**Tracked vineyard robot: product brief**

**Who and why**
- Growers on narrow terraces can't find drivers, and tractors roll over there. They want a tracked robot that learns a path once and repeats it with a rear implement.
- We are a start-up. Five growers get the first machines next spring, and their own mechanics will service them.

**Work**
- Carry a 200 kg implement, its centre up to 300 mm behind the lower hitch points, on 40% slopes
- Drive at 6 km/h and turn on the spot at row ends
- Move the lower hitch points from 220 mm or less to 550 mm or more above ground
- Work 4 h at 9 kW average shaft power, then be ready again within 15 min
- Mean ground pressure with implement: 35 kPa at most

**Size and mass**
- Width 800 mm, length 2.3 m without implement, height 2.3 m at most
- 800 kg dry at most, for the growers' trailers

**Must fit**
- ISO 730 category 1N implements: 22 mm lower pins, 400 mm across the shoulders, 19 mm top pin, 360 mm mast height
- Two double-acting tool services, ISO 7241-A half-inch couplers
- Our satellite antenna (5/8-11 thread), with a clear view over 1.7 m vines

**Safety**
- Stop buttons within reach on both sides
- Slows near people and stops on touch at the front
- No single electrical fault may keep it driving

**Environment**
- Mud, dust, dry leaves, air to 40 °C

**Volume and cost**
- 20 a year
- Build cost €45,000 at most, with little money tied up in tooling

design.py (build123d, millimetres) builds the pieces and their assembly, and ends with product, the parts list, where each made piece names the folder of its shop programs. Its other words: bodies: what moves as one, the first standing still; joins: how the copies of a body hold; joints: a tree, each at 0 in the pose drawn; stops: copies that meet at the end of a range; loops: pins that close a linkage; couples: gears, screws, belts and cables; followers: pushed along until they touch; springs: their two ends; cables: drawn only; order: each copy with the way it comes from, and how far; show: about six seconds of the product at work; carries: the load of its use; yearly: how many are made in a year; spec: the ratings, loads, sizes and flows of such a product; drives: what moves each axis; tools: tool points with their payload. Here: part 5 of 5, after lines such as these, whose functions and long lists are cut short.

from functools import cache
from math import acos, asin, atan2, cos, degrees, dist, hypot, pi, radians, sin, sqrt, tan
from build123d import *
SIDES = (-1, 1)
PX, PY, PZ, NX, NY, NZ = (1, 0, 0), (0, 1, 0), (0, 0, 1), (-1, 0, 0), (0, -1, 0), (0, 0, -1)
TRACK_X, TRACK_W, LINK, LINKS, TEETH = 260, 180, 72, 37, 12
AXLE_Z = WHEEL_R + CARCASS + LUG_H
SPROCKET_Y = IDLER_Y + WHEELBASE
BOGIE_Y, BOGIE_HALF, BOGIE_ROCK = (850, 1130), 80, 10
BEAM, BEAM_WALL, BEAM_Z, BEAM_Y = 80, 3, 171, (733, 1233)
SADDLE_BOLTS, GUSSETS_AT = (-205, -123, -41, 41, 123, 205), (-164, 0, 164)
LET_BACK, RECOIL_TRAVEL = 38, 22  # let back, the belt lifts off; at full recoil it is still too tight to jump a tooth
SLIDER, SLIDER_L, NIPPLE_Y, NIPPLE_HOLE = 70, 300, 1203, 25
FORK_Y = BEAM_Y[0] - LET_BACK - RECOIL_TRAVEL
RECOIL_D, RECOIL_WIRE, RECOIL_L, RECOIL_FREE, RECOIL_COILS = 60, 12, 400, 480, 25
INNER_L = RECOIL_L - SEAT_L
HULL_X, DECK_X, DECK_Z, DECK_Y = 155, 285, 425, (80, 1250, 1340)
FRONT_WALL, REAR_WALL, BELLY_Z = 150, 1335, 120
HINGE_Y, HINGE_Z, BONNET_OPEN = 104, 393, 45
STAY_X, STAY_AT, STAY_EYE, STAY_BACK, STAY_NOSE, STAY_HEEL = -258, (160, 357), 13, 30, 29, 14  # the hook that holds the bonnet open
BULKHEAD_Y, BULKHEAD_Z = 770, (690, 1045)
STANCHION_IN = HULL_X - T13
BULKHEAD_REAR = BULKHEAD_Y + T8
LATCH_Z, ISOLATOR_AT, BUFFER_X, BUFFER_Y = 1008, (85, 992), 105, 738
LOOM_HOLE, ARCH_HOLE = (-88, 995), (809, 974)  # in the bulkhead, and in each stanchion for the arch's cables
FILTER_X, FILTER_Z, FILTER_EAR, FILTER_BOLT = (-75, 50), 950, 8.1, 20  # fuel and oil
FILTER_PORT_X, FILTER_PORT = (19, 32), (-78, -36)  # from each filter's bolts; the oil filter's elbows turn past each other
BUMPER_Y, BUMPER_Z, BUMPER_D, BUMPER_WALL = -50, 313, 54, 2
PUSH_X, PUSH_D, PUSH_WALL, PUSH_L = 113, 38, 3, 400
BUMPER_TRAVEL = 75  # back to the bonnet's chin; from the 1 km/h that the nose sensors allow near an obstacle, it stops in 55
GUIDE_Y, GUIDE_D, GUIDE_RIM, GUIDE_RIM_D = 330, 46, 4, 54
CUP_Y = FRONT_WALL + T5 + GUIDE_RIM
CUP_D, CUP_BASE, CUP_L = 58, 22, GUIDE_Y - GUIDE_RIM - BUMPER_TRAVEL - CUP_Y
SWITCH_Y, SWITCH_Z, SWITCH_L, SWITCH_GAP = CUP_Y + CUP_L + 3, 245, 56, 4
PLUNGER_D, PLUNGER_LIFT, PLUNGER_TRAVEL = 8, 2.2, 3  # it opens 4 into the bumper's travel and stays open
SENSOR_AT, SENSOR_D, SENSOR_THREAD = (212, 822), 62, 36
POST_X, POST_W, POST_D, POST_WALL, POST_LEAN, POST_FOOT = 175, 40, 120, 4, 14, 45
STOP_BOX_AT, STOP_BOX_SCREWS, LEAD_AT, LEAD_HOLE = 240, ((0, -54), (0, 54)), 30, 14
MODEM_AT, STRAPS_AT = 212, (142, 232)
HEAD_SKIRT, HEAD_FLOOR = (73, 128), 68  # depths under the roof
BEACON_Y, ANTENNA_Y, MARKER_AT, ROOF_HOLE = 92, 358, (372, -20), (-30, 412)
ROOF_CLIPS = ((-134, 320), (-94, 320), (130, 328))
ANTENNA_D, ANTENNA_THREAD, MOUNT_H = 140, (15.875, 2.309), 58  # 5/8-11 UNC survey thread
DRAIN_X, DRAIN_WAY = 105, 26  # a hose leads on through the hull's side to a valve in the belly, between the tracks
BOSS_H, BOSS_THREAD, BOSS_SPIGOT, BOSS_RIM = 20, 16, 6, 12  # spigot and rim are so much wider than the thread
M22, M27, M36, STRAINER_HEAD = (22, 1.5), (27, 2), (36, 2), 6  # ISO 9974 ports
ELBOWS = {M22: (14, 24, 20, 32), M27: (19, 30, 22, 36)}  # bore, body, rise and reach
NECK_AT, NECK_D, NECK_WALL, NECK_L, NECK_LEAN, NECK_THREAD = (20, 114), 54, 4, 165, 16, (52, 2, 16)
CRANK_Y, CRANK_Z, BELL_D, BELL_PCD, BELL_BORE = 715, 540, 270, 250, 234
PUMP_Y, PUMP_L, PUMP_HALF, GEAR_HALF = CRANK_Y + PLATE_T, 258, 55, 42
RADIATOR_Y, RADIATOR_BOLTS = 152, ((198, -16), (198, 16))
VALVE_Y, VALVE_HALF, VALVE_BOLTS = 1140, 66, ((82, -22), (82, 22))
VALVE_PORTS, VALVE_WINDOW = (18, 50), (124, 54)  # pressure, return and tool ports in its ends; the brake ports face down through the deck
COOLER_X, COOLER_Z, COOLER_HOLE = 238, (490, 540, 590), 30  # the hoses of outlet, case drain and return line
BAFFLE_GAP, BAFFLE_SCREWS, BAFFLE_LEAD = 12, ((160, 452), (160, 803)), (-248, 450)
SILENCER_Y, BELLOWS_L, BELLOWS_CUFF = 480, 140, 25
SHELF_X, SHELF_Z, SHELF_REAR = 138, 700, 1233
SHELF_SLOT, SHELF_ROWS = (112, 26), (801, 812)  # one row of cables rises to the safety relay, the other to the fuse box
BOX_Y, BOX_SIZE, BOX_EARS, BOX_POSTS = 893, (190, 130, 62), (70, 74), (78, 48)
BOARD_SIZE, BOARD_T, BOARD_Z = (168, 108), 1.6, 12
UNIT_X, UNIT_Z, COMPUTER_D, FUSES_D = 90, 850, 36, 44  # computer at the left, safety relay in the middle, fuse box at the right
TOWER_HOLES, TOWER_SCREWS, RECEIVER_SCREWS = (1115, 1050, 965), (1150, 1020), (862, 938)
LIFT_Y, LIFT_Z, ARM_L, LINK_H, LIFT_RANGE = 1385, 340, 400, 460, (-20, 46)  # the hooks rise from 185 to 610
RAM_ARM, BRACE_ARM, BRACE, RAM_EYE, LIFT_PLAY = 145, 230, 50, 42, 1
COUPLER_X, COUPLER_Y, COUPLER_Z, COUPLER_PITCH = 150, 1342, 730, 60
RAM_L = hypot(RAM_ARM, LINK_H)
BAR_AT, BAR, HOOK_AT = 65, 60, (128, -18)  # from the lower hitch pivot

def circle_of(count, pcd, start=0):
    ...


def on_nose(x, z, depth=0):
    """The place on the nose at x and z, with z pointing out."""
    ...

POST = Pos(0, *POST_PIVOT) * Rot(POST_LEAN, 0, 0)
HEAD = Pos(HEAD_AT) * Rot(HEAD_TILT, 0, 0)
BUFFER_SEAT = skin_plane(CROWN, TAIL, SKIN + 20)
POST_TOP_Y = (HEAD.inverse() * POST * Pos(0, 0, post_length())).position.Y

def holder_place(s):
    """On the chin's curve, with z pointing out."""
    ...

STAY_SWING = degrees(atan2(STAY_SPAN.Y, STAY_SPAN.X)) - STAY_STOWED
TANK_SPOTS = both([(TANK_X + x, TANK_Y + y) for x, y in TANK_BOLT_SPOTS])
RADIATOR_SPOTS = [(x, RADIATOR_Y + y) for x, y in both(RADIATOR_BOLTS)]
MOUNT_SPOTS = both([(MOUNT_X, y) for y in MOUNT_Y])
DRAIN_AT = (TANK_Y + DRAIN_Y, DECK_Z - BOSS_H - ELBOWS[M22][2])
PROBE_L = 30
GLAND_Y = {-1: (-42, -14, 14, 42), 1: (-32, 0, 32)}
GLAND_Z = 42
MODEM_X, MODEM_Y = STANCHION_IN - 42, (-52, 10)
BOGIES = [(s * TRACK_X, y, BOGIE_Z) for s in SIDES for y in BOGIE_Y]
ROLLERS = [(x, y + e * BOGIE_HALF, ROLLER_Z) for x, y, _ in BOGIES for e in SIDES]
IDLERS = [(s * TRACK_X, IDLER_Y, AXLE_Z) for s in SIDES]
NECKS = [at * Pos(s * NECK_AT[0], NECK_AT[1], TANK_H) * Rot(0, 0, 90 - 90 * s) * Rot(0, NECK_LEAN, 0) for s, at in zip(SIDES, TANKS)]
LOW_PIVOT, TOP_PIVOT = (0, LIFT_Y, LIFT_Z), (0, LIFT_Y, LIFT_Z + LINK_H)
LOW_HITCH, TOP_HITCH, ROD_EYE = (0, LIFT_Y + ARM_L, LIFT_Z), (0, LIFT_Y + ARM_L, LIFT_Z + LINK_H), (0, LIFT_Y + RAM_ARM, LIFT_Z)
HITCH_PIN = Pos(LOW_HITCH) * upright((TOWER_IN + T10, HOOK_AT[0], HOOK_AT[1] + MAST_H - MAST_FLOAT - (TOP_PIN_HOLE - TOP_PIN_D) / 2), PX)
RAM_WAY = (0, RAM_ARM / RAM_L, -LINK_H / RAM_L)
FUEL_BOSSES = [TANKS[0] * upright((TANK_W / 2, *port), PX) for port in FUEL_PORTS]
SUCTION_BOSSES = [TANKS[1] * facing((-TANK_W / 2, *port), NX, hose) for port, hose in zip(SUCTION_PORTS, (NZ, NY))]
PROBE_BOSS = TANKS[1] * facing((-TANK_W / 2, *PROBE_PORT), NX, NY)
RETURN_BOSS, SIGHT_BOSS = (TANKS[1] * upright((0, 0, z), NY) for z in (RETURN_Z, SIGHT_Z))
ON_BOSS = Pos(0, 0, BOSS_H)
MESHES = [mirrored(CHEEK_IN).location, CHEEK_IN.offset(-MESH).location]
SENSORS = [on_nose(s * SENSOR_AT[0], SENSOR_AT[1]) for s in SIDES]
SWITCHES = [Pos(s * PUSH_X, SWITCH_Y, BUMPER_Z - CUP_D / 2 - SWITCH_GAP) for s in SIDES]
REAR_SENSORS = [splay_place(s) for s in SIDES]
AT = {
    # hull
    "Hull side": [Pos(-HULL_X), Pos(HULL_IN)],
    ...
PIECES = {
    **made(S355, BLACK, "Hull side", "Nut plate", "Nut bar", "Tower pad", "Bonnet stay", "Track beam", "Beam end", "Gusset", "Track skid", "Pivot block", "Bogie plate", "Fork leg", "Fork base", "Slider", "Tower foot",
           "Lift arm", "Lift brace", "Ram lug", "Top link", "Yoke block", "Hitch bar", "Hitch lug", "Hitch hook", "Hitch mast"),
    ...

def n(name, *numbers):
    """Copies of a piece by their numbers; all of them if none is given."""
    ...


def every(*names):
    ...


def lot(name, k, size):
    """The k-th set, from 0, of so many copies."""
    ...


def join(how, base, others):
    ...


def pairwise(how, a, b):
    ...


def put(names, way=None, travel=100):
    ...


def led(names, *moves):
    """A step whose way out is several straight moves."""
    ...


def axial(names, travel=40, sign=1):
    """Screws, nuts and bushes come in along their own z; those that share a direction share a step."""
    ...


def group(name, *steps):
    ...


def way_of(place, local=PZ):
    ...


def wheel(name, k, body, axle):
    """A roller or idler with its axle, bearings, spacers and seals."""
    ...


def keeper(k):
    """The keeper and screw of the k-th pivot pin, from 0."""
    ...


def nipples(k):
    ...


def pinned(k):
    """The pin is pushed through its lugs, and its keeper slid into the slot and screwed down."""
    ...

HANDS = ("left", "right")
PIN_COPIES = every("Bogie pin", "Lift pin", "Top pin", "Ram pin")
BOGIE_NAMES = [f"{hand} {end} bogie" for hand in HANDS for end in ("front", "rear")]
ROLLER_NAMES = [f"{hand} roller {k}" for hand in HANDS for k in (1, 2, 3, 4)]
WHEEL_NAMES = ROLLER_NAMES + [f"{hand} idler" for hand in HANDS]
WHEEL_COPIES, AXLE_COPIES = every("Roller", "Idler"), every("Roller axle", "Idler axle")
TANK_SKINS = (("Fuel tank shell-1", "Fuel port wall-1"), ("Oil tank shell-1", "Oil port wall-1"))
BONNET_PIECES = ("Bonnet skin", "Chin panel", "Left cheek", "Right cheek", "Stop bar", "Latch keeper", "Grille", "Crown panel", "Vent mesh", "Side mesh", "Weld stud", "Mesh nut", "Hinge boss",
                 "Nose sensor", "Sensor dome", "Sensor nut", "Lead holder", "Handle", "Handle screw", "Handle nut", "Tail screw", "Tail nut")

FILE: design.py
BODIES = {
    "frame": every("Belly", "Hull side", "Deck"),
    "bonnet": every(*BONNET_PIECES),
    "latch": every("Latch spindle", "Latch cam", "Cam screw"),
    "bumper": every("Bumper tube", "Bumper cap", "Bumper arm", "Spring cup", "Cup pin"),
    **{f"{hand} plunger": lot("Switch plunger", k, 1) for k, hand in enumerate(HANDS)},
    "stay": every("Bonnet stay"),
    "crank": every("Flywheel", "Coupling", "Coupling screw", "Pump shaft"),
    **{f"{hand} sprocket": lot("Motor hub", k, 1) + lot("Sprocket", k, 1) + lot("Sprocket bolt", k, 6) for k, hand in enumerate(HANDS)},
    **{f"{hand} adjuster": [copy for name in ("Adjuster ram", "Spring seat", "Seat screw") for copy in lot(name, k, 1)] for k, hand in enumerate(HANDS)},
    **{f"{hand} fork": [copy for name in ("Slider", "Fork base", "Idler axle", "Tie rod", "Tie bolt", "Cage washer", "Cage bolt", "Recoil spring", "Inner spring") for copy in lot(name, k, 1)]
       + lot("Slide shoe", k, 4) + lot("Fork leg", k, 2) + lot("Idler washer", k, 2) + lot("Idler bolt", k, 2) + lot("Bearing inner", 8 + k, 2) + lot("Wheel spacer", 8 + k, 2) for k, hand in enumerate(HANDS)},
    **{name: lot("Bogie plate", k, 2) + lot("Bogie pin", k, 1) + keeper(k) + nipples(k) + lot("Roller axle", k, 2) + lot("Roller bolt", k, 4) + lot("Bearing inner", k, 4) + lot("Wheel spacer", k, 4) for k, name in enumerate(BOGIE_NAMES)},
    **{name: [WHEEL_COPIES[k]] + lot("Bearing outer", k, 2) + lot("Wheel seal", k, 2) for k, name in enumerate(WHEEL_NAMES)},
    "lift frame": every("Lift arm", "Lift brace", "Ram lug", "Ram pin") + lot("Lift bush", 0, 4) + keeper(8),
    "top link": every("Top link", "Yoke block", "Link rod", "Link nut") + lot("Lift bush", 1, 4),
    "hitch": every("Hitch bar", "Hitch lug", "Hitch hook", "Hitch mast") + [copy for k in (5, 7) for copy in [PIN_COPIES[k], *keeper(k), *nipples(k)]],
    "hitch pin": every("Hitch pin", "Pin clip"),
    "ram barrel": ["Ram barrel-1"],
    "ram rod": ["Ram rod-1"],
}

# Plate and tube are MAG fillet welded; body panels, tanks, exhaust and bumper TIG welded; studs arc-stud welded. Panel and vent are bonded with polyurethane.
# Every screw that has no lock nut is set with medium-strength thread locker.
JOINS = [
    *(j for plate in n("Hull side") for j in join("weld", plate, every("Belly", "Rear wall", "Guide plate", "Tower pad", "Deck"))),
    *pairwise("weld", every("Nut plate", "Nut bar"), n("Hull side") * 2), *join("press", "Belly-1", n("Hatch nut")),
    *(j for plate in n("Stanchion") for j in join("weld", plate, every("Deck", "Bulkhead"))),
    *join("weld", "Deck-1", every("Belly", "Stay lug")), *join("weld", "Rear wall-1", every("Belly", "Deck", "Tower pad")),
    *(j for k, beam in enumerate(n("Track beam")) for j in join("weld", beam, lot("Beam end", k, 1) + lot("Saddle", k, 1) + lot("Pivot block", k, 2))),
    *(j for k, saddle in enumerate(n("Saddle")) for j in join("weld", saddle, lot("Gusset", k, 3) + lot("Track skid", k, 1))),
    *(j for k, base in enumerate(n("Fork base")) for j in join("weld", base, lot("Fork leg", k, 2) + lot("Slider", k, 1))),
    *(j for k, tube in enumerate(n("Slider")) for j in join("weld", tube, lot("Slide shoe", k, 4))),
    *(j for k, bar in enumerate(n("Pivot block")) for j in join("press", bar, lot("Bogie bush", k, 2))),
    *(j for k, body in enumerate(WHEEL_COPIES) for j in join("press", body, lot("Bearing outer", k, 2) + lot("Wheel seal", k, 2))),
    *(j for k, axle in enumerate(AXLE_COPIES) for j in join("press", axle, lot("Bearing inner", k, 2))),
    *join("weld", "Bumper tube-1", every("Bumper cap", "Bumper arm")), *pairwise("snap", n("Guide ring"), n("Guide bush")), *pairwise("press", n("Cup pin"), n("Spring cup")),
    ["Baffle strip-1", "Air baffle-1", "glue"], *join("weld", "Heat shield-1", every("Stack bracket", "Filler shield")),
    ["Bellows-1", "Silencer-1", "clamp"], *join("weld", "Tailpipe-1", every("Bellows", "Stack bracket", "Guard ear")),
    *(j for k, guard in enumerate(n("Stack guard")) for j in join("weld", guard, lot("Guard ear", k, 2))),
    *(j for k, (shell, wall) in enumerate(TANK_SKINS) for j in join("weld", shell, [wall, *(c for name in ("Tank floor", "Tank outer wall", "Filler neck") for c in lot(name, k, 1))])),
    *pairwise("weld", n("Tank floor"), n("Tank outer wall")), *pairwise("weld", n("Tank floor"), every("Fuel port wall", "Oil port wall")), *pairwise("weld", n("Tank floor"), n("Hose boss", 3, 7)),
    *join("weld", "Fuel port wall-1", n("Hose boss", 1, 2)), *join("weld", "Oil port wall-1", n("Hose boss", 4) + every("Suction boss", "Tank weir")), ["Tank weir-1", "Tank floor-2", "weld"], *join("weld", "Oil tank shell-1", n("Hose boss", 5, 6)),
    ["Cover back-1", "Rear cover-1", "weld"], *join("weld", "Shelf-1", n("Clamp pad")), *join("press", "Shelf-1", n("Shelf nut")), *join("press", "Cable plate-1", n("Plate nut")),
    *join("clamp", "Battery-1", every("Battery fuse", "Earth clamp")),
    *pairwise("weld", every("Pivot sleeve", "Lock sleeve"), n("Arch post") * 2),
    *(j for post in n("Tower post") for j in join("weld", post, every("Tower foot", "Tower shield"))), *pairwise("weld", every("Tower lug", "Tower gusset", "Coupler bracket"), n("Tower post") * 3),
    *join("weld", "Tower foot-1", n("Tower gusset")),
    *(j for k, post in enumerate(n("Tower post")) for j in join("weld", post, lot("Socket nut", k, 2))),
    ["Tower wing-1", "Tower post-1", "weld"], ["Tower back-1", "Tower post-2", "weld"], *join("weld", "Tower roof-1", every("Tower shield", "Tower wing", "Tower back")),
    *join("weld", "Lift brace-1", every("Lift arm", "Ram lug")),
    *(j for k, bar in enumerate(n("Yoke block")) for j in join("weld", bar, lot("Top link", k, 2))),
    *pairwise("press", n("Lift bush"), n("Lift arm") * 2 + n("Top link")),
    *join("weld", "Hitch bar-1", every("Hitch lug", "Hitch hook", "Hitch mast")), ["Pin clip-1", "Hitch pin-1", "clamp"],
    *join("weld", "Head floor-1", n("Arch post")), *join("weld", "Head roof-1", every("Head front", "Left head side", "Right head side", "Head back", "Head standoff")),
    *join("weld", "Head back-1", every("Left head side", "Right head side")),
    *join("weld", "Canister-1", every("Canister floor", "Canister ear")), *join("weld", "Arch post-2", n("Canister ear")),
    *join("tie", "Arch post-2", n("Modem strap")), *join("tie", "Modem-1", n("Modem strap")),
    *pairwise("magnet", every("Stub aerial", "Whip aerial", "Flat aerial"), every("Aerial plate", "Head roof")), *join("glue", "Head roof-1", every("Cable clip", "Aerial plate")),
    *join("weld", "Chin panel-1", every("Bonnet skin", "Left cheek", "Right cheek")),
    *join("weld", "Bonnet skin-1", every("Left cheek", "Right cheek") + lot("Weld stud", 0, 6)),
    *join("weld", "Left cheek-1", ["Stop bar-1", "Hinge boss-1", *n("Weld stud", 7, 8, 9, 10)]), *join("weld", "Right cheek-1", ["Stop bar-1", "Hinge boss-2", *n("Weld stud", 11, 12, 13, 14)]),
    *join("glue", "Bonnet skin-1", every("Crown panel", "Vent mesh")), *join("snap", "Chin panel-1", n("Lead holder")),
    *pairwise("glue", every("Sensor dome", "Rear dome"), every("Nose sensor", "Rear sensor")),  # the sensors come sealed from their maker
]


def hinge(name, on, moves, at, axis=PX, **more):
    return {"name": name, "type": "hinge", "on": on, "moves": moves, "at": list(at), "axis": list(axis), **more}


def slide(name, on, moves, at, axis, travel, **more):
    return {"name": name, "type": "slide", "on": on, "moves": moves, "at": list(at), "axis": list(axis), "range": list(travel), **more}


def ram_stroke(angle):
    return hypot(RAM_ARM * cos(radians(angle)), LINK_H - RAM_ARM * sin(radians(angle))) - RAM_L


JOINTS = [
    *(hinge(f"{hand} sprocket", "frame", f"{hand} sprocket", (s * TRACK_X, SPROCKET_Y, AXLE_Z)) for s, hand in zip(SIDES, HANDS)),
    # The grease ram also runs 17 further out, to take up a worn belt; the new belt stops it at 0
    *(slide(f"{hand} adjuster", "frame", f"{hand} adjuster", (s * TRACK_X, BEAM_Y[1], BEAM_Z), PY, (0, LET_BACK), holds_by=[f"Track adjuster-{k}", f"Adjuster ram-{k}"]) for k, s, hand in zip((1, 2), SIDES, HANDS)),
    *(slide(f"{hand} recoil", f"{hand} adjuster", f"{hand} fork", (s * TRACK_X, BEAM_Y[0], BEAM_Z), PY, (0, RECOIL_TRAVEL)) for s, hand in zip(SIDES, HANDS)),
    *(hinge(f"{hand} idler", f"{hand} fork", f"{hand} idler", at) for hand, at in zip(HANDS, IDLERS)),
    *(hinge(name, "frame", name, at, range=[-BOGIE_ROCK, BOGIE_ROCK], holds_by="load") for name, at in zip(BOGIE_NAMES, BOGIES)),
    *(hinge(name, BOGIE_NAMES[k // 2], name, ROLLERS[k]) for k, name in enumerate(ROLLER_NAMES)),
    hinge("lift", "frame", "lift frame", LOW_PIVOT, range=list(LIFT_RANGE)),
    hinge("hitch", "lift frame", "hitch", LOW_HITCH),
    hinge("hitch pin", "hitch", "hitch pin", HITCH_PIN.position, slack=True),
    hinge("top link", "frame", "top link", TOP_PIVOT),
    hinge("ram swing", "frame", "ram barrel", TOP_PIVOT),
    slide("ram", "ram barrel", "ram rod", ROD_EYE, RAM_WAY, (ram_stroke(LIFT_RANGE[1]), ram_stroke(LIFT_RANGE[0]))),
    hinge("crank", "frame", "crank", (0, CRANK_Y, CRANK_Z), PY),
    slide("bumper", "frame", "bumper", (0, FRONT_WALL, BUMPER_Z), PY, (0, BUMPER_TRAVEL)),
    *(slide(f"{hand} plunger", "frame", f"{hand} plunger", at.position, PZ, (-PLUNGER_TRAVEL, 0)) for hand, at in zip(HANDS, SWITCHES)),
    hinge("latch", "frame", "latch", (0, BULKHEAD_Y, LATCH_Z), PY, holds_by=["Latch-1", "Latch spindle-1"]),  # stops inside it end its turn at 90
    hinge("bonnet", "frame", "bonnet", (0, HINGE_Y, HINGE_Z), range=[0, BONNET_OPEN], after={"latch": 90}, holds_by="hand"),
    hinge("stay", "frame", "stay", (STAY_X, *STAY_AT), range=[STAY_SWING, 0], after={"latch": 90, "bonnet": BONNET_OPEN}, holds_by=["Stay washer-2", "Bonnet stay-1"]),
]

STOPS = [
    *({"joint": f"{hand} {joint}", "at": at, "between": [f"{a}-{k}", f"{b}-{k}"]} for k, hand in enumerate(HANDS, 1)
      for joint, at, a, b in (("adjuster", 0, "Idler", "Track"), ("adjuster", LET_BACK, "Adjuster ram", "Track adjuster"),
                              ("recoil", 0, "Cage washer", "Spring seat"), ("recoil", RECOIL_TRAVEL, "Cage bolt", "Adjuster ram"))),
    *({"joint": name, "at": e * BOGIE_ROCK, "between": [f"Bogie plate-{2 * k + 2 - k // 2}", f"Saddle-{k // 2 + 1}"]} for k, name in enumerate(BOGIE_NAMES) for e in SIDES),
    {"joint": "bumper", "at": 0, "between": ["Spring cup-1", "Guide bush-1"]},
    {"joint": "bumper", "at": BUMPER_TRAVEL, "between": ["Spring cup-1", "Guide bush-3"]},
    {"joint": "bonnet", "at": 0, "between": ["Bonnet skin-1", "Bonnet buffer-1"]},
    {"joint": "bonnet", "at": BONNET_OPEN, "between": ["Stop bar-1", "Deck-1"]},
    {"joint": "stay", "at": 0, "between": ["Bonnet stay-1", "Deck-1"]},
    {"joint": "stay", "at": STAY_SWING, "between": ["Bonnet stay-1", "Stop bar-1"]},
]


def track_unit(k):
    """Beam, bogies and tensioner of one side, built on the bench; a press holds the springs down while their cage is bolted."""
    hand, one = HANDS[k], lambda name: lot(name, k, 1)
    steps = [*group(f"{hand} fork", put(one("Fork base")), put(one("Slider"), PY), put(lot("Slide shoe", k, 4), PY, SLIDER_L), put(lot("Fork leg", k, 2), NY), put(one("Tie rod"), PY, SLIDER_L), axial(one("Tie bolt")),
                    put(one("Inner spring"), PY, RECOIL_L), put(one("Recoil spring"), PY, RECOIL_L), put(one("Spring seat"), PY), axial(one("Cage washer"), 80), axial(one("Cage bolt"), 100),
                    put(one("Track adjuster") + one("Adjuster ram"), PY), axial(one("Seat screw")),
                    put([f"@{hand} idler"], NY, 280), axial(lot("Idler washer", k, 2)), axial(lot("Idler bolt", k, 2)))]
    fitting = []
    for b in (2 * k, 2 * k + 1):
        left, right = lot("Bogie plate", b, 2)
        steps += group(BOGIE_NAMES[b], put([left]), put([f"@{name}" for name in ROLLER_NAMES[2 * b:2 * b + 2]], PX), put([right], PX), axial(lot("Roller bolt", b, 4)))
        fitting += [*axial(lot("Dirt ring", b, 2)), *put([f"@{BOGIE_NAMES[b]}"], NZ, 160), *pinned(b)]
    return steps + group(f"{hand} track unit", put(one("Track beam")), put(one("Beam end"), PY), put(lot("Pivot block", k, 2), NZ), put(one("Saddle"), PZ), put(lot("Gusset", k, 3), PZ), put(one("Track skid"), PZ),
                         axial(lot("Bogie bush", k, 4), sign=-1), fitting, put([f"@{hand} fork"], NY, BEAM_Y[1] - FORK_Y), axial(one("Adjuster bolt")))


def under_deck(name, spots):
    """Nuts that come in over the tracks and under the deck's skirts."""
    return [step for s in SIDES for step in led([copy for copy, (x, _) in zip(n(name), spots) if x * s > 0], (0, 0, -80), (200 * s, 0, 0))]


def tank(k, name, cap, on_wall, more_bosses, fittings):
    s, (shell, wall) = SIDES[k], TANK_SKINS[k]
    return group(name, put([wall]), on_wall, put([shell], (s, 0, 0), 120), put(lot("Tank floor", k, 1), NZ), put(lot("Tank outer wall", k, 1), (s, 0, 0)), axial(more_bosses),
                 put(lot("Filler neck", k, 1), PZ), put([cap], way_of(NECKS[k]), 40), fittings) + led([f"@{name}"], (0, 0, 30), (250 * s, 0, 0))


def yoke(k, name):
    left, right = lot("Top link", k, 2)
    return group(name, put(lot("Yoke block", k, 1)), put([left], NX), put([right], PX), axial(lot("Lift bush", 2 + k, 2), sign=-1))


HEAD_UP, POST_UP, NOSE_OUT = way_of(HEAD), way_of(POST), way_of(SENSORS[0])
ORDER = [
    *put(["Belly-1"]), *put(["Hull side-1"], NX), *put(["Hull side-2"], PX), *put(every("Nut plate", "Nut bar"), PZ, 350), *axial(n("Hatch nut"), 320),
    *put(["Rear wall-1"], PZ, 200), *put(["Guide plate-1"], PZ, 200), *put(["Tower pad-1"], PZ), *put(["Deck-1"], PZ), *put(["Stay lug-1"], NZ), *put(n("Stanchion"), PZ), *put(["Bulkhead-1"], PY, 150),
    *axial(n("Bonnet buffer")), *led(n("Buffer nut"), way_of(BUFFER_SEAT.location, (0, 0, -20)), (0, -100, 0)),
    *(step for k, name in enumerate(WHEEL_NAMES) for step in wheel(name, k, WHEEL_COPIES[k], AXLE_COPIES[k])),
    *track_unit(0), *track_unit(1), *put(["@left track unit"], NX, 250), *put(["@right track unit"], PX, 250),
    *(step for k, s in enumerate(SIDES) for step in led(lot("Saddle bolt", k, len(SADDLE_BOLTS)), (35 * s, 0, 0), (0, 0, 60), (200 * s, 0, 0))),
    *put(["Track motor-1", "Motor hub-1"], NX, 200), *put(["Track motor-2", "Motor hub-2"], PX, 200), *axial(n("Motor bolt")), *axial(n("Sprocket"), 120), *axial(n("Sprocket bolt"), 50),
    *put(["Bumper switch-1", "Switch plunger-1"], PZ, 220), *put(["Bumper switch-2", "Switch plunger-2"], PZ, 220), *axial(n("Switch nut"), 190),
    *(step for k, s in enumerate(SIDES) for bush, y in ((k + 1, 80), (k + 3, -30)) for step in led(n("Guide bush", bush), (0, y, 0), (-40 * s, 0, 0), (0, 0, 200))),
    *put(n("Guide ring", 1, 2), NY), *led(n("Guide ring", 3), (0, 40, 0), (30, 0, 0), (0, 0, 200)), *led(n("Guide ring", 4), (0, 40, 0), (-30, 0, 0), (0, 0, 200)),
    *(step for k in (0, 1) for step in group(f"{HANDS[k]} bumper spring", put(lot("Spring cup", k, 1)), put(lot("Bumper spring", k, 1), PY, 160))),
    *(step for s, hand in zip(SIDES, HANDS) for step in led([f"@{hand} bumper spring"], (-60 * s, 0, 0), (0, 0, 72), (0, 120, 0), (0, 0, 200))),
    *group("bumper", put(["Bumper tube-1"]), axial(n("Bumper cap")), put(n("Bumper arm"), PY)), *put(["@bumper"], NY, 290), *axial(n("Cup pin"), 160),
    *(step for weight in n("Front weight") for step in led([weight], (0, 0, 4.2), (0, 90, 0), (0, 0, 400))), *axial(n("Weight bolt"), 150), *axial(n("Weight nut"), 250),
    *axial(n("Drain valve")), *axial(n("Drain nut"), 350), *(step for s, copy in zip(SIDES, n("Drain grommet")) for step in led([copy], (30 * s, 0, 0), (0, 0, -60), (200 * s, 0, 0))),
    *axial(n("Engine mount")), *under_deck("Mount nut", MOUNT_SPOTS), *put(every("Fuel filter", "Oil filter"), NY), *axial(n("Filter bolt")),
    *group("engine", put(every("Engine", "Flywheel", "Starter", "Alternator", "Fan", "Fan belt", "Silencer", "Air cleaner")), put(["Coupling-1"], PY, 50), axial(n("Coupling screw")),
           put(["Pump plate-1"], PY, 40), axial(n("Plate screw"))),
    *led(["@engine"], (0, 0, 65), (0, -70, 0), (0, 0, 700)), *axial(n("Mount bolt")),
    *led(every("Tandem pump", "Pump shaft"), (0, 130, 0), (0, 0, 400)), *axial(n("Pump bolt")), *put(every("Drain plug", "Charge filter"), NZ, 400), *put(["Gear pump-1"], PY), *axial(n("Gear pump screw")),
    *group("cooling pack", put(every("Radiator", "Oil cooler")), put(["Air baffle-1"], PY), axial(n("Baffle screw")), axial(every("Baffle grommet", "Lead grommet")), put(["Baffle strip-1"], NY, 250)),
    *put(["@cooling pack"], NY, 300), *axial(n("Radiator bolt")), *under_deck("Radiator nut", RADIATOR_SPOTS),
    *put(["Stay washer-2"], NZ, 120), *put(["Bonnet stay-1"], NZ, 120), *put(["Stay washer-1"], NZ, 120), *led(n("Stay screw"), (40, 0, 0), (0, 0, -150)), *put(n("Stay nut"), NX, 60),
    *put(["Valve block-1"], PZ, 200), *axial(n("Valve bolt")), *led(n("Valve nut"), (0, 0, -30), (0, -120, 0), (0, 0, 400)),
    *axial(n("Suction elbow", 3) + n("Hose elbow", 2, 3, 4), 200), *led(n("Suction elbow", 4), (25, 0, 0), (0, 0, 250)), *led(n("Hose elbow", 5, 6), (0, -15, 0), (0, 0, 200)),
    # The tanks go on, and every hose is connected, while the pump bay is open from above; shelf and cover close it afterwards.
    *tank(0, "fuel tank", "Fuel cap-1", axial(n("Hose boss", 1, 2)), n("Hose boss", 3), []),
    *tank(1, "oil tank", "Oil cap-1", axial(n("Hose boss", 4) + n("Suction boss")) + put(["Tank weir-1"], PX), n("Hose boss", 5, 6, 7),
          put(["Sight glass-1"], NY, 40) + put(every("Oil probe", "Suction strainer"), NX, 110) + axial(n("Suction elbow", 1, 2))),
    *axial(n("Tank bolt")), *under_deck("Tank nut", TANK_SPOTS), *(step for s, copy in zip(SIDES, n("Hose elbow", 1, 7)) for step in led([copy], (0, 0, -60), (200 * s, 0, 0))),
    *(step for k, hand in enumerate(HANDS) for step in group(f"{hand} guard", put(lot("Stack guard", k, 1)), put(lot("Guard ear", k, 2), (-SIDES[k], 0, 0)))),
    *group("stack", put(["Tailpipe-1"]), put(["Stack bracket-1"], NY, 140), put(["Bellows-1"], NY, 40), put(["@left guard"], NX), put(["@right guard"], PX), put(["Heat shield-1"], NX), put(["Filler shield-1"], PX)),
    *led(["@stack"], (0, BELLOWS_CUFF + 1, 0), (0, 0, 650)), *axial(n("Stack screw")),
    *group("tower", put(["Tower foot-1"]), put(n("Tower post"), PZ), put(n("Tower lug"), PY), put(n("Tower gusset"), NY), put(n("Coupler bracket"), PY), put(["Tower wing-1"], PZ, 250), put(["Tower back-1"], PZ, 250), put(["Tower shield-1"], NY),
           put(["Tower roof-1"], PZ), axial(n("Socket nut")), axial(n("Socket screw")), put(["Post plug-1"], NY), put(["Radio receiver-1"], NY), axial(n("Receiver screw"), 60),
           axial(n("Quick coupler")), axial(n("Coupler nut"), 20), *(put(sensor, way_of(at)) for *sensor, at in zip(n("Rear sensor"), n("Rear dome"), REAR_SENSORS)), axial(n("Rear sensor nut"), 25)),
    *put(["@tower"], PZ, 200), *axial(n("Tower bolt")),
    *group("lift frame", put(["Lift brace-1"]), put(n("Ram lug"), NY), put(["Lift arm-1"], NX), put(["Lift arm-2"], PX), axial(lot("Lift bush", 0, 4), sign=-1)),
    *yoke(0, "front yoke"), *yoke(1, "rear yoke"),

    *group("top link", put(["Link rod-1"]), put(n("Link nut", 2), NY, 120), put(n("Link nut", 4), PY, 120), put(["@front yoke"], NY, 120), put(["@rear yoke"], PY, 120), put(n("Link nut", 1), NY, 170), put(n("Link nut", 3), PY, 170)),
    *group("hitch", put(["Hitch bar-1"]), put(n("Hitch lug"), NY), put(n("Hitch mast"), PZ), put(["Hitch hook-1"], NX), put(["Hitch hook-2"], PX), put(["Hitch pin-1"], PX, 160), put(["Pin clip-1"], PZ, 40)),
    *put(["@lift frame"], PY, 150), *pinned(4), *put(every("Ram barrel", "Ram rod"), (0, 0.6, 0.8), 200), *put(["@top link"], PY, 150), *pinned(6), *pinned(8),
    *put(["@hitch"], PY, 150), *pinned(5), *pinned(7),
    *group("shelf", put(["Shelf-1"]), led(n("Clamp pad"), (0, 0, -120), (250, 0, 0)), led(n("Shelf nut", 1, 2, 3, 4), (0, 0, -120), (250, 0, 0)), axial(n("Shelf nut", 5, 6))), *put(["@shelf"], PZ, 450), *axial(n("Shelf bolt"), 30),
    *group("controller", put(["Control box-1"]), axial(n("Cable gland")), put(["Control board-1"], PZ, 70), axial(n("Board screw"), 70), put(["Box lid-1"], PZ), axial(n("Lid screw"))),
    *put(["@controller"], PZ, 300), *axial(n("Box screw"), 700),
    *led(every("Navigation computer", "Safety relay", "Fuse box"), (0, 120, 0), (0, 0, 400)), *led(n("Unit screw"), (0, 120, 0), (0, 0, 400)), *put(["Battery-1"], PZ, 250), *axial(n("Battery clamp")), *axial(n("Clamp bolt")),
    *put(every("Battery fuse", "Earth clamp"), PZ), *group("cable plate", put(["Cable plate-1"]), axial(n("Plate nut")), axial(n("Cover grommet"))), *put(["@cable plate"], PY, 150), *axial(n("Cover screw", 1, 2), 20),
    *led(["Isolator-1"], (0, -50, 0), (0, 0, 22), (0, -48, 0), (0, 0, 200)), *put(every("Latch", "Latch spindle"), PY, 60), *led(n("Panel nut", 2), (0, 60, 0), (0, 0, 200)), *axial(n("Panel nut", 1)),
    *put(["Latch cam-1"], NY, 30), *put(["Cam screw-1"], NY, 30), *led(n("Loom grommet"), (0, 40, 0), (0, 0, 200)), *axial(n("Arch grommet"), 30),
    *axial(n("Belly hatch"), 60, -1), *axial(n("Hatch screw")),
    {"put": n("Track"), "in_place": "wound"},  # the endless belts are levered on with the adjusters let back
    *group("head", put(["Head roof-1"]), axial(n("Head standoff"), sign=-1), put(every("Left head side", "Right head side"), way_of(HEAD, NZ)), put(["Head front-1"], way_of(HEAD, NY)),
           put(["Head back-1"], way_of(HEAD, PY)), axial(n("Marker lamp")), axial(n("Marker nut")),
           axial(n("Roof grommet")), put(["Antenna mount-1"], HEAD_UP), put(["Antenna bolt-1"], way_of(HEAD, NZ)), put(["GNSS antenna-1"], HEAD_UP), put(n("Aerial plate"), HEAD_UP),
           put(every("Stub aerial", "Whip aerial", "Flat aerial", "Cable clip"), HEAD_UP)),
    *group("arch", put(["Head floor-1"]), put(n("Arch post"), way_of(POST, NZ)), axial(every("Pivot sleeve", "Lock sleeve"), 60), put(n("Canister ear"), NX), put(["Canister-1"], NX), put(["Canister floor-1"], way_of(POST, NZ)),
           put(["Canister lid-1"], POST_UP, 30), put(["Canister screw-1"], NX, 30), put(every("Beacon base", "Beacon lens", "Beacon cap"), way_of(HEAD, NZ)), axial(n("Beacon screw")),
           axial(n("Post grommet")), put(["Stop box-1", "Stop button-1"], NX), put(["Stop box-2", "Stop button-2"], PX), axial(n("Stop box screw"), 60), put(["@head"], HEAD_UP, 150),
           led(n("Head screw", 1), way_of(HEAD, (0, 0, -40)), (0, -100, 0)), led(n("Head screw", 2, 3), way_of(HEAD, (0, 0, -90)), (0, 300, 0))),
    *put(["@arch"], POST_UP, 420), *axial(every("Pivot bolt", "Lock bolt", "Locating screw"), 90), *axial(n("Lock washer")), *axial(every("Pivot nut", "Lock nut")), *put(["Modem-1"], NX), {"put": n("Modem strap"), "in_place": "tied"},
    *group("rear cover", put(["Rear cover-1"]), put(["Cover back-1"], PY)), *put(["@rear cover"], PZ, 600), *axial(n("Cover screw", 3, 4, 5, 6), 20),
    *group("bonnet", put(["Bonnet skin-1"]), put(["Chin panel-1"], NZ), put(["Left cheek-1"], NX), put(["Stop bar-1"], PX), put(["Right cheek-1"], PX), axial(n("Hinge boss")), axial(n("Weld stud")),
           put(["Crown panel-1"], PZ), put(["Vent mesh-1"], NZ), put(["Grille-1"], way_of(SENSORS[0], NZ)), put(["Side mesh-1"], way_of(MESHES[0])), put(["Side mesh-2"], way_of(MESHES[1], NZ)), axial(n("Mesh nut")),
           *(put(sensor, NOSE_OUT) for sensor in zip(n("Nose sensor"), n("Sensor dome"))), axial(n("Sensor nut")), axial(n("Lead holder"), sign=-1), axial(n("Handle")), axial(n("Handle screw"), 60), axial(n("Handle nut")),
           put(["Latch keeper-1"], NZ), axial(n("Tail screw")), axial(n("Tail nut"))),
    *led(["@bonnet"], (0, 0, 24), (0, -200, 0), (0, 0, 620), (0, -800, 0)), *axial(n("Hinge sleeve")), *axial(n("Hinge screw"), 60), *axial(n("Hinge nut"), 25),
]


# ================================================================ cables and hoses
def run(d, finish, *corners):
    """A cable through corners, each rounded to three diameters or more; a body's name holds for the corners after it."""
    body, stations = "frame", []
    for c in corners:
        body, stations = (c, stations) if isinstance(c, str) else (body, [*stations, (body, Vector(c))])
    legs = [b[1] - a[1] for a, b in zip(stations, stations[1:])]
    ways = [leg.normalized() for leg in legs]
    through = [(*stations[0], ways[0])]
    for (body, p), a, b in zip(stations[1:], ways, ways[1:]):
        trim = max(3.1 * d * tan(radians(a.get_angle(b)) / 2), 1)
        through += [(body, p - a * trim, a), (body, p + b * trim, b)]
    through.append((*stations[-1], ways[-1]))
    return {"d": d, "finish": finish, "through": [[body, [round(v, 1) for v in p], [round(v, 3) for v in way]] for body, p, way in through]}


def in_head(*points):
    return [(HEAD * Pos(p)).position for p in points]


def in_arch(*points):
    return [(POST * Pos(p)).position for p in points]


def post_foot(s, lane, k):
    """Out of a post's foot, in through its stanchion and down through the cable plate; k numbers the cables side by side."""
    y, z = (ARCH_HOLE[e] + ARCH_LANES[k][e] for e in (0, 1))
    return [*in_arch((s * (POST_X + 12 - 4 * k), lane, -52)), (s * (POST_X + 12 - 4 * k), y, z), (s * (95 - 7 * k), y, z), (s * (95 - 7 * k), 809, UNIT_TOP)]


def stop_lead(s, x, y):
    """From a stop box down its post and through the cable plate, at x and y, to the safety relay."""
    *down, (_, hole_y, hole_z), _ = post_foot(s, 0, 3)
    return [*in_arch((s * (POST_X + 38), 0, STOP_BOX_AT + LEAD_AT), (s * POST_X, 0, STOP_BOX_AT + LEAD_AT), (s * POST_X, -20, 130), (s * POST_X, -20, -20)), *down,
            (s * 132, hole_y, hole_z), (x, y, hole_z), (x, y, 868), (s * 22, 862, 868), (s * 22, FUSE_FACE, 868)]


def mouth(name, k):
    """Where the hose leaves the k-th elbow."""
    _, _, rise, reach = ELBOWS[M27 if name == "Suction elbow" else M22]
    return (AT[name][k - 1] * Pos(0, reach, rise)).position


def arch(a, b, z):
    """A hose that leaves and arrives upright, and turns at the height z."""
    return [a, (a.X, a.Y, z), (b.X, b.Y, z), b]


def at_cooler(k):
    """Through the baffle, and into the cooler's end."""
    return [(COOLER_X, COOLER_Y, COOLER_Z[k]), (168, COOLER_Y, COOLER_Z[k])]


def down_post(s, lane, k):
    return [*in_head((s * POST_X, POST_TOP_Y + lane - 5, -32 + 6 * k)), *post_foot(s, lane, k)]


def from_board(s, k):
    """Up from a header of the control board and out through its gland."""
    y, z = BOX_Y + GLAND_Y[s][k], SHELF_Z + GLAND_Z
    return [(s * HEADER_X, y, SHELF_Z + BOARD_Z + BOARD_T), (s * HEADER_X, y, z), (s * SIDE_GAP, y, z)]


def over_box(s, k, z, x, face):
    """From a gland of the control box up to the height z, and forward at x into a unit on the bulkhead."""
    y = BOX_Y + GLAND_Y[s][k]
    return [*from_board(s, k), (s * SIDE_GAP, y, z), (x, y, z), (x, face, z)]


def up_to_fuses(k):
    """Through the slot in the shelf into the underside of the junction box."""
    y = SHELF_ROWS[1]
    return [(11 * k - 38, y, 672), (11 * k - 38, y, 712), (11 * k + 48, y, 795), (11 * k + 48, y, UNIT_FOOT)]


def up_to_relay(x, z):
    """From the height z through the slot in the shelf, at x, into the underside of the safety relay."""
    y = SHELF_ROWS[0]
    return [(x, y, z), (x, y, 716), (x / 2, y, 785), (x / 2, y, UNIT_FOOT)]


def to_receiver(x, y, z):
    """Down beside the battery at y, out under the rear cover at the height z, and up at x into the receiver."""
    return [(-SIDE_GAP, y, z), (x, 1262, z), (x, 1283, z + 30), (x, 1283, RECEIVER_SCREWS[0] - 14)]


ARCH_LANES = ((-1, -8), (-8, 1), (0, 9), (8, 0))
UNIT_TOP, UNIT_FOOT, SIDE_GAP, HEADER_X = UNIT_Z + 42, UNIT_Z - 42, 144, 62
FUSE_FACE, COMPUTER_FACE = BULKHEAD_REAR + FUSES_D, BULKHEAD_REAR + COMPUTER_D
PUMP_FOOT, PORT_Y, PUMP_COILS = CRANK_Z - 68, SPROCKET_Y - 56, (PUMP_Y + 72, PUMP_Y + 198)
FUEL_FEED, FUEL_RETURN, OIL_RETURN = ((at * ON_BOSS).position for at in (*FUEL_BOSSES, RETURN_BOSS))
FUEL_FILTER, COOLER_Y = (BULKHEAD_Y + FILTER_PORT[0], FILTER_Z + FILTER_PORT[1]), RADIATOR_Y - 41
RAM = Plane(TOP_PIVOT, PX, RAM_WAY)
HOSE, SHEATH, RED = "black rubber", "black plastic", "red plastic"

# Supply: one 12 V rail from the 60 Ah battery and the 40 A alternator, through a 250 A fuse on the plus pole and the isolator.
#   starter 200 A: 35 mm2, plus and earth     alternator 40 A and fuse box 40 A: 6 mm2 each from the starter's stud, behind 60 A fusible links
#   every other load returns by a core of its own to the fuse box, and from there by 6 mm2 to the minus pole; a strap earths the hull to the engine
#   stop outputs A 15 A and B 5 A, computer with board, receiver and sensors 5 A, modem 1 A, lamps 2 A, glow plugs 25 A: each behind its own fuse
# Stop circuit: the safety relay reads five pairs of channels, and watches each for shorts: both stop buttons and the receiver; both bumper switches;
#   the nose sensors; the rear sensors; the controller's two enable lines. It has two separate outputs, each through two guided contacts and in a cable
#   of its own (A 4 x 1.5 mm2, B 4 x 0.75 mm2) that holds no other supply. Either alone stops the robot: without A the pumps centre and lift and tools stop, without B
#   the spring brakes close and the fuel is cut. The controller reads both, and drops its enable lines if one is live after a stop.
# Obstacles: the sensors slow the robot to 1 km/h at 3 m, and open their own two contacts if it is faster there, or at 1 m in its way; the rear pair
#   covers the back and both flanks, in reverse and in turns. After a stop the radio resets the relay; off a pressed bumper, and past
#   the rear pair up to a tool, it allows only a creep of 0.5 km/h in reverse, while its button is held.
# Outputs: ten protected bridges switch the plus side of sixteen coils; each coil returns to ground, so a core that chafes on steel turns its coil off.
#   Each bank of bridges reports its current and its fault flag: on a short, an open coil or a current that was not asked for, the controller drops the relay.
#   No 0.5 mm2 core lies behind more than 5 A:
#   A is split by three fuses on the board: the pump coils, 2 x 1.44 A at once at 14.4 V; up, down, float and unloading valve, 2 x 1.8 A; the tools, 2 x 1.8 A
#   B feeds the brake release, 1.8 A, with the fuel solenoid and the starter's and lamps' relays, 1.5 A
#   The left pump cable serves both coils of the front pump, for the left track; the right one both coils of the rear pump. Valve cable and trunk are 12 x 0.5 mm2.
# Inputs, by the trunk: two Hall speed sensors, the ram's position sensor and the oil's temperature; above 85 C the controller takes stroke off the pumps.
# CAN: board, computer, receiver, sensors and the engine's governor; the board's own supply comes by that cable, and it makes 5 V, 0.2 A. The governor takes
#   the set speed, times the glow plugs and reports speed, oil and water; the controller takes stroke off the pumps when the engine droops.
#   A TVS array guards the bus at the board's header. The leads that enter one wall of the control box all end in different plugs.
# Plugs, lugs, straight hose fittings and most clips are left off: each cable and hose ends on the face of its unit
CABLES = [
    # supply
    run(11, RED, (-96, 986, 879), (-96, 950, 879), (LOOM_HOLE[0], 828, 879), (LOOM_HOLE[0], 828, LOOM_HOLE[1]), (LOOM_HOLE[0], 680, LOOM_HOLE[1]), (74, 680, ISOLATOR_AT[1]), (74, 718, ISOLATOR_AT[1])),
    run(11, RED, (96, 718, ISOLATOR_AT[1]), (96, 660, ISOLATOR_AT[1]), (20, 660, 950), (-130, 672, 950), (-175, 672, 595), (-150, 615, 595)),
    run(7, SHEATH, (96, 1012, 880), (96, FUSE_FACE, 880)),
    run(8, SHEATH, (-108, PUMP_Y + 8, 478), (-108, 790, 478), (-STANCHION_IN, 790, 478)),
    run(11, SHEATH, (110, 1036, 879), (SIDE_GAP, 1036, 879), (SIDE_GAP, 1036, 642), (128, 880, 642), (128, 800, 628), (108, PUMP_Y + 8, 603)),
    run(7, RED, (-160, 380, 690), (-160, 402, 690), (-175, 440, 600), (-150, 530, 595)),
    run(7, RED, (-140, 615, 603), (-140, 634, 635), (-70, 700, 688), (-45, 760, 676), *up_to_fuses(0)),
    run(8, SHEATH, (-140, 540, 690), (-168, 540, 690), (-160, 640, 715), (-40, 690, 712), (-27, 760, 680), *up_to_fuses(1)),
    # fuse box to safety relay and computer; the sensors' CAN from the relay's terminals to the computer
    run(8, SHEATH, (62, FUSE_FACE, 822), (62, 856, 822), (4, 856, 822), (4, FUSE_FACE, 822)),
    run(6, SHEATH, (60, FUSE_FACE, 852), (60, 892, 852), (-60, 892, 852), (-60, COMPUTER_FACE, 852)),
    run(5, SHEATH, (-24, 788, UNIT_FOOT), (-24, 788, 775), (-70, 788, 775), (-70, 788, UNIT_FOOT)),
    # control box: stop output B with the enable lines; stop output A; CAN with the board's supply; trunk
    run(8, SHEATH, *over_box(-1, 0, 836, -18, FUSE_FACE)),
    run(9, SHEATH, *over_box(-1, 1, 820, -20, FUSE_FACE)),
    run(7, SHEATH, *over_box(-1, 3, 860, -96, COMPUTER_FACE)),
    run(9, SHEATH, *over_box(1, 0, 850, 84, FUSE_FACE)),
    # pump coils: each cable goes to one pump, and a link leads round that pump to its other coil; valve coils
    *(run(7, SHEATH, *from_board(s, k), (s * SIDE_GAP, BOX_Y + GLAND_Y[s][k], 624), (s * 100, y, 624), (s * 58, y, 624)) for s, k, y in zip(SIDES, (2, 1), PUMP_COILS)),
    *(run(5, SHEATH, (s * 46, y + s * 17, 624), (s * 46, y + s * 40, 624), (-s * 46, y + s * 40, 624), (-s * 46, y + s * 17, 624)) for s, y in zip(SIDES, PUMP_COILS)),
    run(9, SHEATH, *from_board(1, 2), (SIDE_GAP, BOX_Y + GLAND_Y[1][2], 622), (52, 1080, 622), (52, 1123, 610), (52, 1123, DECK_Z + 142)),
    # receiver: supply and CAN from the computer; stop channels, held button and reset to the safety relay
    run(6, SHEATH, (-120, COMPUTER_FACE, 878), (-120, 850, 878), (-SIDE_GAP, 900, 878), (-SIDE_GAP, 1160, 878), *to_receiver(-112, 1160, 550)),
    run(6, SHEATH, (0, FUSE_FACE, 882), (0, 895, 900), (-SIDE_GAP, 915, 906), (-SIDE_GAP, 1175, 906), *to_receiver(-104, 1175, 560)),
    # bumper switches, along the hull's sides past the weights, and rear sensors: all to the safety relay
    *(run(6, SHEATH, (at * Pos(0, 0, -SWITCH_L - 8)).position, (s * PUSH_X, SWITCH_Y, 180), (s * 136, 280, 160), (s * 136, y, 160), (x, y + 20, 200), (x, 775, 300), (x, 775, z), (lane, 775, z), *up_to_relay(lane, z + 16))
      for s, at, x, y, z, lane in zip(SIDES, SWITCHES, (-82, -73), (700, 680), (660, 651), (-12, -2))),
    *(run(5, SHEATH, *((at * Pos(0, 0, -reach)).position for reach in (24, 46)), (s * 176, 1262, 640), (s * 160, 1242, 580), (s * 44, 1242, 580), (s * 45, 1200, 580), (s * 46, 1170, 682), *up_to_relay(s * 46, 682))
      for s, at in zip(SIDES, REAR_SENSORS)),
    # sensors in the hull: oil temperature, track speeds, lift
    run(4, SHEATH, *((PROBE_BOSS * Pos(0, 0, BOSS_H + reach)).position for reach in (PROBE_L, PROBE_L + 20)), (20, 1130, 648), (-5, 1000, 648), (-5, 850, 648), *up_to_fuses(3)),
    *(run(4, SHEATH, (s * 70, PORT_Y, 184), (s * 70, 1300, 184), (s * 70, 1200, 290), (x, 1068, 290), (x, 1068, z), (11 * k - 38, 870, z), *up_to_fuses(k)) for s, k, x, z in ((-1, 4, -122, 664), (1, 5, -114, 656))),
    run(4, SHEATH, "ram barrel", RAM.from_local_coords((0, 44, 273)), RAM.from_local_coords((0, 90, 273)), "frame", (0, 1300, 575), (0, 1200, 590), (28, 1150, 672), *up_to_fuses(6)),
    # nose sensors: a link along the chin, and a lead that twists along the hinge
    run(4, SHEATH, "bonnet", *(p for s in SIDES for p in [on_nose(s * SENSOR_AT[0], SENSOR_AT[1], 24).position, on_nose(s * SENSOR_AT[0], SENSOR_AT[1], 42).position, (s * 258, 30, 600),
                                                           (holder_place(s) * Pos(s * 110, -2.2, -10)).position][::-s])),
    run(4, SHEATH, "bonnet", on_nose(SENSOR_AT[0] - 8, SENSOR_AT[1], 24).position, on_nose(SENSOR_AT[0] - 8, SENSOR_AT[1], 42).position, (246, 30, 600), *((holder_place(1) * Pos(x, 2.2, -10)).position for x in (100, -20)),
        (-110, 45, 441), "frame", (-266, 92, 436), *((BAFFLE_LEAD[0], y, BAFFLE_LEAD[1]) for y in (140, 692)), (-250, 692, 690), (-125, 692, 700), (-125, 760, 676), *up_to_relay(-53, 676)),
    # arch: stop buttons, beacon and marker lamps
    run(6, SHEATH, *stop_lead(-1, -98, 824)),
    run(6, SHEATH, *stop_lead(1, 76, 828)),
    run(5, SHEATH, *in_head((0, BEACON_Y, -HEAD_FLOOR), (0, BEACON_Y, -26), (120, 250, -26)), *down_post(1, -36, 1)),
    run(4, SHEATH, *in_head((186, *MARKER_AT), (150, *MARKER_AT), (140, 335, -40), (POST_X, POST_TOP_Y + 14, -44)), *post_foot(1, 16, 0)),
    run(4, SHEATH, *in_head((-186, *MARKER_AT), (-150, *MARKER_AT), (0, 300, -12), (150, 392, -12), (186, MARKER_AT[0] + 4, MARKER_AT[1]))),
    # aerials: the satellite lead is coiled round its mount
    run(5, SHEATH, *in_head((32, ANTENNA_Y, MOUNT_H + 2), (56, ANTENNA_Y, MOUNT_H - 8), *((x, ANTENNA_Y - y, 34 - 2 * k) for k, (x, y) in enumerate(circle_of(8, 100, 45) + circle_of(8, 104, 45)[:4])),
                            (ROOF_HOLE[0] - 2, ROOF_HOLE[1] - 3, 24), (ROOF_HOLE[0] - 2, ROOF_HOLE[1] - 3, -32), (-110, 375, -32)), *down_post(-1, 24, 0)),
    run(4, SHEATH, *in_head((-148, ROOF_CLIPS[0][1], 6), (-76, ROOF_CLIPS[1][1], 6), (-72, 418, 18), (ROOF_HOLE[0] - 3, ROOF_HOLE[1] + 4, 18), (ROOF_HOLE[0] - 3, ROOF_HOLE[1] + 4, -22), (-80, 370, -26)), *down_post(-1, -36, 1)),
    run(3, SHEATH, *in_head((-5, 193, 4), (62, 300, 4), (58, 412, 12), (ROOF_HOLE[0] + 5, ROOF_HOLE[1], 12), (ROOF_HOLE[0] + 5, ROOF_HOLE[1], -44), (-100, 360, -44), (-POST_X + 8, POST_TOP_Y + 12, -44)),
        *in_arch((-POST_X + 8, 16, 0)), *post_foot(-1, 16, 2)[:3], (-75, 822, 945), (-75, 822, 916), (-75, 852, 916), (-SIDE_GAP, 890, 916), (-SIDE_GAP, 1200, 916), *to_receiver(-96, 1200, 570)),
    run(4, SHEATH, *in_head((133, ANTENNA_Y, 4.5), (72, ANTENNA_Y, 6), (72, ROOF_CLIPS[2][1], 6), (184, ROOF_CLIPS[2][1], 6), (186, 445, 6), (186, 445, -90)),
        *in_arch((190, 66, 640), (190, 66, 340), (128, 66, 325), (128, -4, 325), (128, -4, MODEM_AT + 72))),
    # modem: its lead, and the loop of its supply pair
    run(5, SHEATH, *in_arch((122, -10, MODEM_AT - 88), (122, -10, 90)), (112, 830, 1110), (80, 828, 1010), (77, 812, 935), (77, 812, UNIT_TOP)),
    *(run(2.5, colour, *in_arch((MODEM_X, y, 268), (84, y, 268), (70, y, 108), (92, y, 108), (90, y, 195), (MODEM_X, y, 195))) for colour, y in ((RED, -42), ("white plastic", -36))),
    # Every line from the engine's pumps to the frame is a bent hose, free to follow the engine on its rubber mounts.
    # closed circuits from the two pumps to the track motors, 200 bar, and the brake lines
    *(run(20, HOSE, (s * 28, PUMP_Y + y, PUMP_FOOT), (s * 28, PUMP_Y + y, z), (s * x, 1130, AXLE_Z), (s * x, PORT_Y, AXLE_Z)) for s, y, z, x in ((-1, 50, 200, 95), (-1, 100, 270, 45), (1, 176, 220, 95), (1, 226, 290, 45))),
    *(run(8, HOSE, (s * 50, VALVE_Y - 16, DECK_Z), (s * 50, VALVE_Y - 16, 340), (s * 118, 1200, 200), (s * 118, 1290, 182), (s * 118, PORT_Y, 182)) for s in SIDES),
    # charge circuit: tank to charge pump, 16 bore; charge pressure to the brake valve
    run(24, HOSE, mouth("Suction elbow", 2), mouth("Suction elbow", 2) - (0, 114, 0), mouth("Suction elbow", 4) + (0, 40, 0), mouth("Suction elbow", 4)),
    run(8, HOSE, (-PUMP_HALF, 960, 490), (-90, 960, 490), (-90, 1000, 380), (-16, VALVE_Y - 16, 370), (-16, VALVE_Y - 16, DECK_Z)),
    # the motors drain into the pumps' case, and the case by a line of its own, 12 bore, through the cooler to the far side of the tank's weir
    *(run(8, HOSE, (s * 22, PORT_Y, 182), (s * 8, 1100, 182), (s * 7, 985, 330), (s * 7, 985, PUMP_FOOT)) for s in SIDES),
    run(18, HOSE, (PUMP_HALF, 790, 580), (120, 790, 580), (120, 790, 395), (120, 560, 395), (120, 560, COOLER_Z[1]), (COOLER_X, 560, COOLER_Z[1]), *at_cooler(1)),
    # working circuit: tank to gear pump, 19 bore; to the valve block, 10 bore; back by filter and cooler, 16 bore; the ram and the tool couplers hang on the valve block
    run(28, HOSE, *arch(mouth("Suction elbow", 1), mouth("Suction elbow", 3), 350)),
    run(18, HOSE, *arch(mouth("Hose elbow", 2), mouth("Hose elbow", 3), 636)),
    run(22, HOSE, mouth("Hose elbow", 4), mouth("Hose elbow", 4) + (0, 0, 155), (102, 850, 662), (102, 700, 662), mouth("Hose elbow", 5) - (0, 0, 70), mouth("Hose elbow", 5)),
    run(22, HOSE, mouth("Hose elbow", 6), mouth("Hose elbow", 6) - (0, 0, 70), (COOLER_X, 672, COOLER_Z[2]), *at_cooler(2)),
    run(22, HOSE, OIL_RETURN, OIL_RETURN - (0, 90, 0), (COOLER_X, 520, COOLER_Z[0]), *at_cooler(0)),
    *(run(12, HOSE, (s * 14, VALVE_Y + 35, 495), (s * 14, 1215, 510), (s * 20, 1280, 510), "ram barrel", RAM.from_local_coords((s * 9, 100, 150)), RAM.from_local_coords((s * 9, 52, 150))) for s in SIDES),
    *(run(14, HOSE, (s * VALVE_HALF, VALVE_Y + s * VALVE_PORTS[0], z), (s * 125, VALVE_Y + s * VALVE_PORTS[0], z), (s * 132, y, z), *((s * COUPLER_X, end, COUPLER_Z + e * COUPLER_PITCH / 2) for end in (y, COUPLER_Y - 18)))
      for s in SIDES for e, y, z in ((-1, 1278, 462), (1, 1256, 492))),
    # tank drains
    *(run(16, HOSE, mouth("Hose elbow", k), (s * DRAIN_X, *DRAIN_AT), (s * DRAIN_X, DRAIN_AT[0], BELLY_Z + 18)) for s, k in zip(SIDES, (1, 7))),
    # fuel and coolant
    run(10, HOSE, FUEL_FEED, FUEL_FEED + (45, 0, 0), (-94, 880, 650), (-104, 720, 650), (-94, 654, 760), (-94, 654, FUEL_FILTER[1]), (-94, *FUEL_FILTER)),
    run(10, HOSE, (-56, *FUEL_FILTER), (-56, 654, FUEL_FILTER[1]), (-62, 654, 830), (-185, 610, 745), (-190, 465, 670), (-140, 465, 670)),
    run(10, HOSE, (-140, 432, 650), (-205, 432, 650), (-205, 640, 650), (-124, 655, 660), (-124, 800, 610), (-104, 860, 590), FUEL_RETURN + (35, 0, 0), FUEL_RETURN),
    run(30, HOSE, (-62, 290, 788), (-135, RADIATOR_Y + 62, 788)),
    run(30, HOSE, (70, 263, 520), (140, RADIATOR_Y + 62, 505)),
]

TRACK_DRIVE = {"rated": 480, "peak": 680, "speed": 696, "brake": True}  # 250 cm3 at 140 and 200 bar; 116 rpm is 6 km/h

product = {
    "name": "Tracked vineyard robot",
    "yearly": 20,
    "pieces": PIECES,
    "bodies": BODIES,
    "joins": JOINS,
    "joints": JOINTS,
    "stops": STOPS,
    "loops": [{"between": ["top link", "hitch"], "at": list(TOP_HITCH), "axis": list(PX)}, {"between": ["ram rod", "lift frame"], "at": list(ROD_EYE), "axis": list(PX)}],
    "followers": [{"joint": f"{hand} plunger", "between": [f"Switch plunger-{k}", f"Spring cup-{k}"], "toward": 1} for k, hand in enumerate(HANDS, 1)],
    "couples": [{"follows": f"{hand} idler", "drive": f"{hand} sprocket", "between": [f"Idler-{k}", f"Sprocket-{k}"], "belt": f"Track-{k}"} for k, hand in enumerate(HANDS, 1)],
    "springs": [*({"copy": f"{spring}-{k}", "from": [f"{hand} fork", [s * TRACK_X, FORK_Y, BEAM_Z]], "to": [f"{hand} adjuster", [s * TRACK_X, FORK_Y + length, BEAM_Z]]}
                  for spring, length in (("Recoil spring", RECOIL_L), ("Inner spring", INNER_L)) for k, s, hand in zip((1, 2), SIDES, HANDS)),
                *({"copy": f"Bumper spring-{k}", "from": ["bumper", [s * PUSH_X, CUP_Y + CUP_BASE, BUMPER_Z]], "to": ["frame", [s * PUSH_X, GUIDE_Y - GUIDE_RIM, BUMPER_Z]]} for k, s in zip((1, 2), SIDES))],
    "drives": [*({"joint": f"{hand} sprocket", "by": [f"Track motor-{k}", f"Motor hub-{k}"], **TRACK_DRIVE} for k, hand in enumerate(HANDS, 1)),
               {"joint": "lift", "by": ["Ram barrel-1", "Ram rod-1"], "rated": 2090, "peak": 2980, "speed": 14, "brake": True},
               {"joint": "crank", "by": ["Engine-1", "Flywheel-1"], "rated": 59, "peak": 64, "speed": 18000}],
    # The payload is a close-coupled tool, its centre no more than 300 behind the hooks. With it the robot is meant for slopes of 40 %: the controller
    # ramps the pumps at 0.1 g, and reverses at 1 km/h at most on slopes above 20 %. It isn't rated for reversing there yet: the speeds at which
    # a hard stop can't tip it are still to be worked out.
    "tools": [{"on": "Hitch bar-1", "at": [0, LOW_HITCH[1] + HOOK_AT[0], LIFT_Z + HOOK_AT[1]], "payload_kg": 200}],
    "cables": CABLES,
    "order": ORDER,
    "show": [{"move": {"lift": LIFT_RANGE[0]}, "seconds": 1},
             {"move": {"left sprocket": 360, "right sprocket": 360}, "seconds": 2, "steady": True},
             {"move": {"lift": LIFT_RANGE[1]}, "seconds": 1.5},
             {"move": {"left sprocket": 540, "right sprocket": 180}, "seconds": 1.5}],
    "carries": [{"on": n("Hitch hook"), "newtons": 3000}],
    "spec": {"grams": 665000, "size": [2026, 703, 2049], "volts": 12,
             "flows": [{"of": medium, "bar": 0, "in": list((neck * Pos(0, 0, NECK_L - 8)).position), "out": list((boss * Pos(0, 0, BOSS_H - 4)).position), "bore": bore}
                       for neck, (medium, boss, bore) in zip(NECKS, (("diesel", FUEL_BOSSES[0], 8), ("hydraulic oil", SUCTION_BOSSES[0], 18)))]},
}
